**Background**

Laboratories store, shake and sample liquids in 96-well deep well plates. Between steps the wells need closing against evaporation, spills and carry-over. We want a reusable, pierceable sealing mat that goes on and comes off by hand, with no heat, adhesive or clamp.

**Goals**

- Close all 96 wells, each holding 0.8 mL of water or ethanol, from a -80 °C freezer up to 40 °C.
- Fit with at most 50 N of thumb force at any one place, and come off with at most 15 N of pull.
- Let a 0.8 mm sampling needle through, up to 0.5 mm off the well's centre, with at most 10 N. The hole must close afterwards.
- Last 15 uses, with detergent washing and 70% ethanol wipes between them.
- Show by sight which way round it lies.

**Constraints**

- Plate: polypropylene, 12 x 8 round wells at 9 mm pitch (ANSI/SLAS 4). A1 lies 14.38 mm and 11.24 mm from the plate's edges.
- Wells: bore 8.3 ±0.1 mm, 1.3 mL to the brim. Rims are rounded to 0.3 mm and stand 0.7 mm above the plate's deck.
- Stay inside the 127.76 x 85.48 mm footprint (ANSI/SLAS 1), and add at most 2 mm above the rims.
- Mass at most 25 g, to limit material and postage.
- By itself, off the plate, it must stand -80 to +120 °C. Some lots are sterilised by irradiation in their bags.
- Volume: 200,000 a year. This is a mid-priced consumable, so unit cost matters, but a leak costs the user more than the mat.
- The maker is a laboratory-ware firm with plastics and rubber moulding, die cutting, printing, assembly and clean packing. Outside toolmakers, sheet converters and sterilisers are available.

# The design

**What pushes the seal off**

The load comes from inside the wells. An 8.3 mm bore has an area of 54 mm², so each 10 kPa of trapped pressure pushes up with 0.54 N. Warming from 20 to 40 °C adds about 7 kPa from the air and 12 kPa from ethanol vapour. That is about 1 N a well, or about 100 N over the plate.

This rules out a flat rubber sheet, which would need a clamp. Each well has to hold its own closure, so I choose 96 plugs under one common web. Separate strips of caps would also hold, but they are more pieces to fit and to mix up.

**A hollow plug, so that a needle can pass**

A solid plug would put about 4 mm of rubber in the needle's way and bring the mat to about 30 g, over the 25 g limit. I hollow each plug from above and leave a closed floor, the septum, 0.5 mm thick.

The pocket is 6.5 mm wide at the top, before a 0.35 mm chamfer at its mouth, and has 3° of draft. An R1.8 floor corner leaves a flat 2.7 mm across. A 0.8 mm needle that is 0.5 mm off centre reaches 0.9 mm from the axis, so it still lands on the flat.

**How much wider than the bore**

Moulded rubber of this size holds about ±0.1 mm, and the bore varies by the same. An oversize of 0.2 mm could vanish altogether. I take 0.3 mm, which gives an 8.6 mm band and leaves 0.1 to 0.5 mm of interference.

At nominal size the wall is squeezed by 0.3/8.6 = 3.5% of hoop strain. As a free ring 1.2 mm thick and 3 mm long, with a modulus of 3.6 MPa, it would press outward with about 3 N. The floor and the web stiffen it, and I estimate 6.6 N, still to be tested. With an assumed friction of 0.8 dry and 0.2 wet, a plug holds with 5.3 N dry and 1.3 N wet.

**Letting the air out on the way in**

A plain plug would seal about 2.2 mm before the web lands. At 0.8 mL of fill that traps about 35 kPa, or 1.9 N, and a wet plug would creep back up at once.

Two grooves in each plug, 0.9 mm wide and 0.3 mm deep at the band, run from the lead-in to 1.4 mm below the web. Less the 0.3 mm rim rounding, only the last 1.1 mm compresses air. That gives about 17 kPa, or 0.9 N. Above the grooves the ring is unbroken.

**The plug from tip to web**

The plug is 3 mm long, in three stretches:

- **Lead-in, 1.3 mm:** a 10° taper with a 0.3 mm chamfer. The flat tip is 7.5 mm across, so it enters the bore with nearly 0.4 mm to spare all round.
- **Band, 0.9 mm:** it seals and grips, and blends into the neck with R2.
- **Neck, 0.8 mm:** it eases to 8.4 mm and joins the web with R0.25. A full-width band here would bear on the rounded rim, which would wedge the plug upward.

The web's underside lands on the rims and is the stop.

**Web, tabs and the way off**

Lifted straight, 96 dry plugs would resist with about 500 N, so the mat has to peel. The web is 1 mm thick, with a 0.1 mm step round the pockets. A 2 mm web would stand 2.1 mm above the rims and bring the mass to about 26 g, over both limits.

A full-width flap would start eight plugs at once. If a tilted plug takes half its straight pull, that is 8 × 5.3/2 = 21 N, which is too much. Two corner tabs at the column 12 end start the peel slantwise, about four plugs at a time, at 10.6 N.

The tabs project 6 mm and are 16.5 mm wide at the root before the corner chamfer. The rims hold them 0.7 mm above the deck, so a fingernail can get under. The outline is 123 x 80 mm.

The plug grid looks the same turned half round. Two 7 mm corner chamfers therefore mark row H, and the tabs mark column 12. The A12 tab has a shallow marking field.

**Silicone, injected as a liquid**

EPDM stiffens near -50 °C, well short of the freezer. Silicone's glass transition lies far lower, though it can stiffen by crystallising, which the freezer leak test has to cover. It stands the hot end and suits water and ethanol. I choose a platinum-cured grade of about 60 Shore A, frosted clear.

Compression moulding would suit small lots. At 200,000 a year, liquid silicone injection in a two-plate vacuum tool repays its cost. What it asks of the shape:

- One half carries 96 cups and the other 96 pins, with the parting at the web's edge, away from the bands.
- The band is 0.1 mm a side wider than the neck. This small undercut strips out once the pins have left room for the wall to move inward.
- The 0.1 mm step is where the pin insert meets its plate. It lies 4 mm from the outer well centres, 0.4 mm outside the pocket mouths.
- Gate and vents sit on the border.

The price is thin tooling: only 9 - 8.6 = 0.4 mm of steel stands between neighbouring bands.

**From tool to plate**

There are no bought parts and nothing is joined. The mat is moulded, stripped, trimmed at the edge, post-cured, washed, inspected and bagged. Sterile lots are irradiated in the bag.

The user fills the plate, anchors one corner plug, then thumbs the rest home four at a time. To remove the mat, the user holds the plate down and peels from a tab.

**Check against the brief**

- **Footprint:** met, with 2.4 mm to spare at each end and 2.7 mm at each side.
- **Height above the rims:** met, 1.1 mm when seated, against 2 mm allowed.
- **Mass:** met, 19 g.
- **Sealed at 0.8 mL and 40 °C:** missed at the loosest fit. The push is about 36 kPa × 54 mm² = 1.9 N. Dry plugs hold at nominal fit, but at the loosest with only about 1.8 N by estimate, so they can rise slightly. A wet plug at nominal fit rises about 0.7 mm. It should stay shut, since the ring has 1.1 mm to give, but that has to be tested. A wet plug at the loosest fit holds with only about 0.4 N, so it can rise even at 20 °C and open when warm. Before release the band must be wider, by an amount still to be worked out together with the wall's stiffness; this raises thumb and peel force and thins the steel between the cups.
- **Sealed at -80 °C:** missed at the loosest fit. Silicone shrinks more than polypropylene by about 0.17 mm over 100 K. That leaves 0.13 mm of the nominal 0.3 mm, and nothing of 0.1 mm. To touch the bore at all here, the wider band must gain more than 0.17 - 0.1 = 0.07 mm. Freezer use needs a leak test on the actual plate.
- **Thumb force:** 4 × (5.3 + 0.9) = 25 N at nominal fit and about 39 N at the tightest. Missed for tacky rubber (friction 1.4) at the tightest fit: 4 × (11 × 1.4 + 0.9) = 65 N; the slip coat described under Peel must cure this, with 4 × (11 × 0.68 + 0.9) = 34 N at most for the present band. Until then the user presses two plugs at a time.
- **Peel:** missed at the tightest fit, about 18 N against 10.6 N nominal, and about 31 N if the rubber is tacky as well. A looser band would cure this and lose the seal. Instead the plugs need a dry slip coat before release, one that keeps friction below 15/(4 × 11/2) = 0.68, and lower still with the wider band. With the present band that is too slippery, since a dry plug at the loosest fit presses with only 11/5 = 2.2 N and needs 1.9/2.2 = 0.86 to stay down, so coat and band must be worked out together. The coat adds a step to each mat, and its grip, dry and wet, and its life over 15 washes have to be tested. The model below doesn't have either change yet: it still has the 8.6 mm band and no slip coat.
- **Needle:** the offset is met. The piercing force, about 3 N by estimate, and the closing of the hole are to be tested. Withdrawal pulls with about 1 N, more than a wet plug has to spare, so the mat must be held down.
- **Evaporation and carry-over:** not shown. Silicone lets water and ethanol vapour through, above all at the 0.5 mm septum, and can take up traces of a sample. Weight loss from filled plates and residue after washing have to be measured; if too much escapes, the septum must be thicker.
- **15 uses:** to be tested.
- **Mat alone, -80 to +120 °C:** met at the hot end, since silicone serves to about 200 °C. The cold end isn't shown: common grades crystallise near -45 °C, so the chosen one must survive bending at -80 °C or give way to a phenyl grade. The range stops just short of 121 °C steam, so I don't claim steam sterilising.
- **Orientation:** met by sight, though nothing stops a user from fitting the mat turned round.
- **Irradiated lots:** to be tested.
- **200,000 a year:** to be tested against the tool's cycle time.
- **Unit cost:** not costed.

Chlorinated and aromatic solvents swell silicone and are excluded.

design.py (build123d, millimetres) builds the pieces and their assembly, and ends with product, the parts list, where each made piece names the folder of its shop programs. Its other words: bodies: what moves as one, the first standing still; order: each copy with the way it comes from, and how far; show: about six seconds of the product at work; limbs: a latch, tab or flap that bends as part of its piece; yearly: how many are made in a year; spec: the ratings, loads, sizes and flows of such a product.

FILE: design.py
"""Pierceable silicone sealing mat for a deep well plate with 96 round wells."""
from math import radians, tan

from build123d import *


# Well grid, ANSI/SLAS 4-2004
PITCH = 9
COLUMNS, ROWS = 12, 8
SPAN_X, SPAN_Y = (COLUMNS - 1) * PITCH, (ROWS - 1) * PITCH

# Web, inside the 127.76 x 85.48 footprint of ANSI/SLAS 1-2004
LENGTH, WIDTH, WEB = 123, 80, 1
KEY = 7  # chamfers at H1 and H12
CORNER_R = 1
TAB_L = 6
RECESS_W, RECESS_FLARE = 47, 10  # between the tabs' roots; degrees a side
SEAM_MARGIN = 4  # fine step round the pockets, from the outer centres
MARK_L, MARK_W, MARK_X = 4.5, 10, 57.5  # marking field on the A12 tab
SEAM_H, MARK_DEPTH = 0.1, 0.15

# Plugs: hollow, so the wall gives inward and presses on the bore by 3.5% of hoop strain
WELL_D = 8.3  # bore of a 1.3 mL round well
PLUG_D = WELL_D + 0.3  # band that seals and grips, held to +-0.1 (ISO 3302-1 M1)
PLUG_L = 3  # until the web lands on the well rims
NECK_L, ROOT_R = 0.8, 0.25  # eased toward the bore's size, so that the rim can't wedge the plug out
TIP_L, TIP_ANGLE = 1.3, 10  # lead-in, shallow enough for dry, tacky rubber
TIP_CHAMFER = 0.3  # finds the well's mouth
BLEND_R = 2  # from the band into the neck
SEAL_L = 1.4  # unbroken ring under the web; below it two grooves let the air out on the way in
VENT_R, VENT_DEPTH = 0.5, 0.3
SEPTUM = 0.5  # pierceable floor
POCKET_D = 6.5
POCKET_DRAFT = 3
FLOOR_R = 1.8
MOUTH_CHAMFER = 0.35

WEB_MID, WEB_TOP = PLUG_L + WEB / 2, PLUG_L + WEB
HEIGHT = WEB_TOP + SEAM_H
TAB_ROOT = LENGTH / 2 - TAB_L


def make_mat():
    """Stands on its plug tips, centred on the well grid, with A1 at the back left."""
    flare = TAB_L * tan(radians(RECESS_FLARE))
    tip_r = PLUG_D / 2 - TIP_L * tan(radians(TIP_ANGLE))
    run_out = PLUG_L - SEAL_L - VENT_DEPTH
    floor_r = POCKET_D / 2 - (HEIGHT - SEPTUM) * tan(radians(POCKET_DRAFT))

    with BuildPart() as vent:
        with BuildSketch(Plane.XZ):
            Polygon((0, 0), (VENT_R, 0), (VENT_R, run_out), (0, run_out + VENT_R), align=None)
        revolve(axis=Axis.Z)

    with BuildPart() as plug:
        with BuildSketch(Plane.XZ) as section:
            tip, shoulder, root = (tip_r, 0), (PLUG_D / 2, PLUG_L - NECK_L), (WELL_D / 2, PLUG_L)
            Polygon((0, 0), tip, (PLUG_D / 2, TIP_L), shoulder, root,
                    (PITCH / 2, PLUG_L), (PITCH / 2, WEB_MID), (0, WEB_MID), align=None)
            chamfer(section.vertices().sort_by_distance(tip)[0], TIP_CHAMFER)
            fillet(section.vertices().sort_by_distance(shoulder)[0], BLEND_R)
            fillet(section.vertices().sort_by_distance(root)[0], ROOT_R)
        revolve(axis=Axis.Z)
        with PolarLocations(PLUG_D / 2 + VENT_R - VENT_DEPTH, 2, start_angle=45):
            add(vent.part, mode=Mode.SUBTRACT)

    with BuildPart() as pocket:
        with BuildSketch(Plane.XZ) as section:
            Polygon((0, SEPTUM), (floor_r, SEPTUM), (POCKET_D / 2, HEIGHT), (0, HEIGHT), align=None)
            fillet(section.vertices().sort_by(Axis.X)[-2], FLOOR_R)
        revolve(axis=Axis.Z)

    with BuildPart() as mat:
        # Web, with its key chamfers and the recess that leaves two pull tabs
        with BuildSketch(Plane.XY.offset(PLUG_L)) as outline:
            Rectangle(LENGTH, WIDTH)
            chamfer(outline.vertices().group_by(Axis.Y)[0], KEY)
            Polygon((TAB_ROOT, -RECESS_W / 2), (LENGTH / 2, -RECESS_W / 2 - flare),
                    (LENGTH / 2, RECESS_W / 2 + flare), (TAB_ROOT, RECESS_W / 2),
                    align=None, mode=Mode.SUBTRACT)
            fillet(outline.vertices(), CORNER_R)
        extrude(amount=WEB)

        # Step round the pockets
        with BuildSketch(Plane.XY.offset(WEB_TOP)):
            RectangleRounded(SPAN_X + 2 * SEAM_MARGIN, SPAN_Y + 2 * SEAM_MARGIN, CORNER_R)
        extrude(amount=SEAM_H)

        # Marking field, in line with row A
        with BuildSketch(Plane.XY.offset(WEB_TOP)):
            with Locations((MARK_X, SPAN_Y / 2)):
                Rectangle(MARK_L, MARK_W)
        extrude(amount=-MARK_DEPTH, mode=Mode.SUBTRACT)

        # One hollow plug a well
        with GridLocations(PITCH, PITCH, COLUMNS, ROWS):
            add(plug.part)
            add(pocket.part, mode=Mode.SUBTRACT)
        mouths = mat.faces().sort_by(Axis.Z)[-1].inner_wires()
        chamfer(mouths.edges(), MOUTH_CHAMFER)
    return mat.part


if __name__ == "__main__":
    assembly = Compound(children=[
        Location((0, 0, 0)) * make_mat(),  # Mat-1
    ])

# Handling: the mat flexes, so plugs go in under a thumb and peel out slantwise, half a column at a time.
PLATE, NEEDLE = "96-well deep well plate, round wells", "sampling needle 0.8"
GRAMS = 19
WEIGHT_N = GRAMS / 100
FILL_ML = 0.8  # in each well
RADIAL_N, FRICTION = 6.6, 0.8  # one plug on its bore; dry (wet, 0.2 or more)
GRIP_N = RADIAL_N * FRICTION
AIR_N = 0.9  # air shut in under one plug at that fill
AT_ONCE = ROWS // 2
TAB_GRIP = [MARK_X + 1, SPAN_Y / 2, WEB_MID]
A1 = [-SPAN_X / 2, SPAN_Y / 2, HEIGHT]
BANDS = "plug bands rubbing in the wells"


def seating(plugs):
    """Force on plugs that go in together: lead-in, friction with the vents open, then air too until the web lands."""
    return [[0, 0], [TIP_L / 2, 0], [PLUG_L - SEAL_L, plugs * 0.9 * GRIP_N], [PLUG_L, plugs * (GRIP_N + AIR_N)]]


def peeling():
    """One peak for each half column; a plug that is tilted out takes half its straight pull."""
    step = PITCH * AT_ONCE / ROWS
    peaks = [[(group + part) * step, plugs * GRIP_N / 2]
             for group in range(COLUMNS * ROWS // AT_ONCE) for part, plugs in ((0.5, AT_ONCE), (1, 1))]
    return [[0, 0], *peaks[:-1], [COLUMNS * PITCH, WEIGHT_N]]


product = {
    "name": "Sealing mat for 96-well deep well plates, round wells",
    "yearly": 200000,
    "pieces": {"Mat": {"folder": "mat", "material": "silicone", "finish": "frosted clear"}},
    "bodies": {"mat": ["Mat-1"]},
    "limbs": [
        {"name": name, "of": "Mat-1",
         "box": [[TAB_ROOT + CORNER_R, min(0, side * WIDTH), 0], [LENGTH, max(0, side * WIDTH), HEIGHT]],
         "at": [TAB_ROOT + CORNER_R, side * SPAN_Y / 2, WEB_MID], "axis": [0, -1, 0], "range": [0, 60]}
        for name, side in (("tab A12", 1), ("tab H12", -1))],
    "order": [{"put": ["Mat-1"]}],
    "show": [{"move": {"tab A12": 60}, "seconds": 1.5}, {"move": {"tab H12": 60}, "seconds": 1.5},
             {"move": {"tab A12": 0, "tab H12": 0}, "seconds": 2}],
    "spec": {
        "size": [LENGTH, WIDTH, HEIGHT], "grams": GRAMS,
        "mates": [["Mat-1", "pitch 9"]],
        "wetted": ["Mat-1"], "meets": ["water", "ethanol"], "range_c": [-80, 120],
        # Hotter than sealed_c, a filled plate needs a clamp: without one the plugs rise until their vents bleed.
        "fill_ml": FILL_ML, "sealed_c": [-80, 40],
        "acts": [
            {"act": "lift", "mate": PLATE, "from": 0, "to": 50, "grip": "Mat-1", "at": TAB_GRIP,
             "by": ["weight"], "curve": [[0, 0], [10, 0.1], [50, WEIGHT_N]], "source": "worked"},
            {"act": "anchor plug A1", "mate": PLATE, "from": 0, "to": PLUG_L, "grip": "Mat-1", "at": A1,
             "hold": PLATE, "by": [BANDS, "back pressure"], "curve": seating(1), "source": "worked"},
            {"act": "thumb home, four plugs at a time", "mate": PLATE, "from": 0, "to": PLUG_L, "grip": "Mat-1",
             "at": [(PITCH - SPAN_X) / 2, 0, HEIGHT], "hold": PLATE, "by": [BANDS, "back pressure"],
             "curve": seating(AT_ONCE), "source": "worked"},
            {"act": "pierce septum", "mate": NEEDLE, "from": 0, "to": 10, "grip": NEEDLE, "at": A1,
             "hold": PLATE, "by": ["septum stretching, then tearing"],
             "curve": [[0, 0], [1.5, 0.8], [3, 3], [3.3, 0.8], [10, 0.8]], "source": "estimate"},
            {"act": "withdraw needle", "mate": NEEDLE, "from": 10, "to": 0, "grip": NEEDLE, "at": A1,
             "hold": "Mat-1", "by": ["septum gripping the needle"],
             "curve": [[10, 0], [9, 1], [8, 0.8], [0.5, 0.8], [0, 0]], "source": "estimate"},
            {"act": "lift tab", "joint": "tab A12", "from": 0, "to": 60, "grip": "Mat-1", "at": TAB_GRIP,
             "hold": PLATE, "by": ["tab A12"], "curve": [[0, 0], [60, 0.5]], "source": "worked"},
            {"act": "seal peel", "mate": PLATE, "from": 0, "to": COLUMNS * PITCH, "grip": "Mat-1", "at": TAB_GRIP,
             "hold": PLATE, "by": [BANDS], "curve": peeling(), "source": "estimate"},
        ],
    },
}
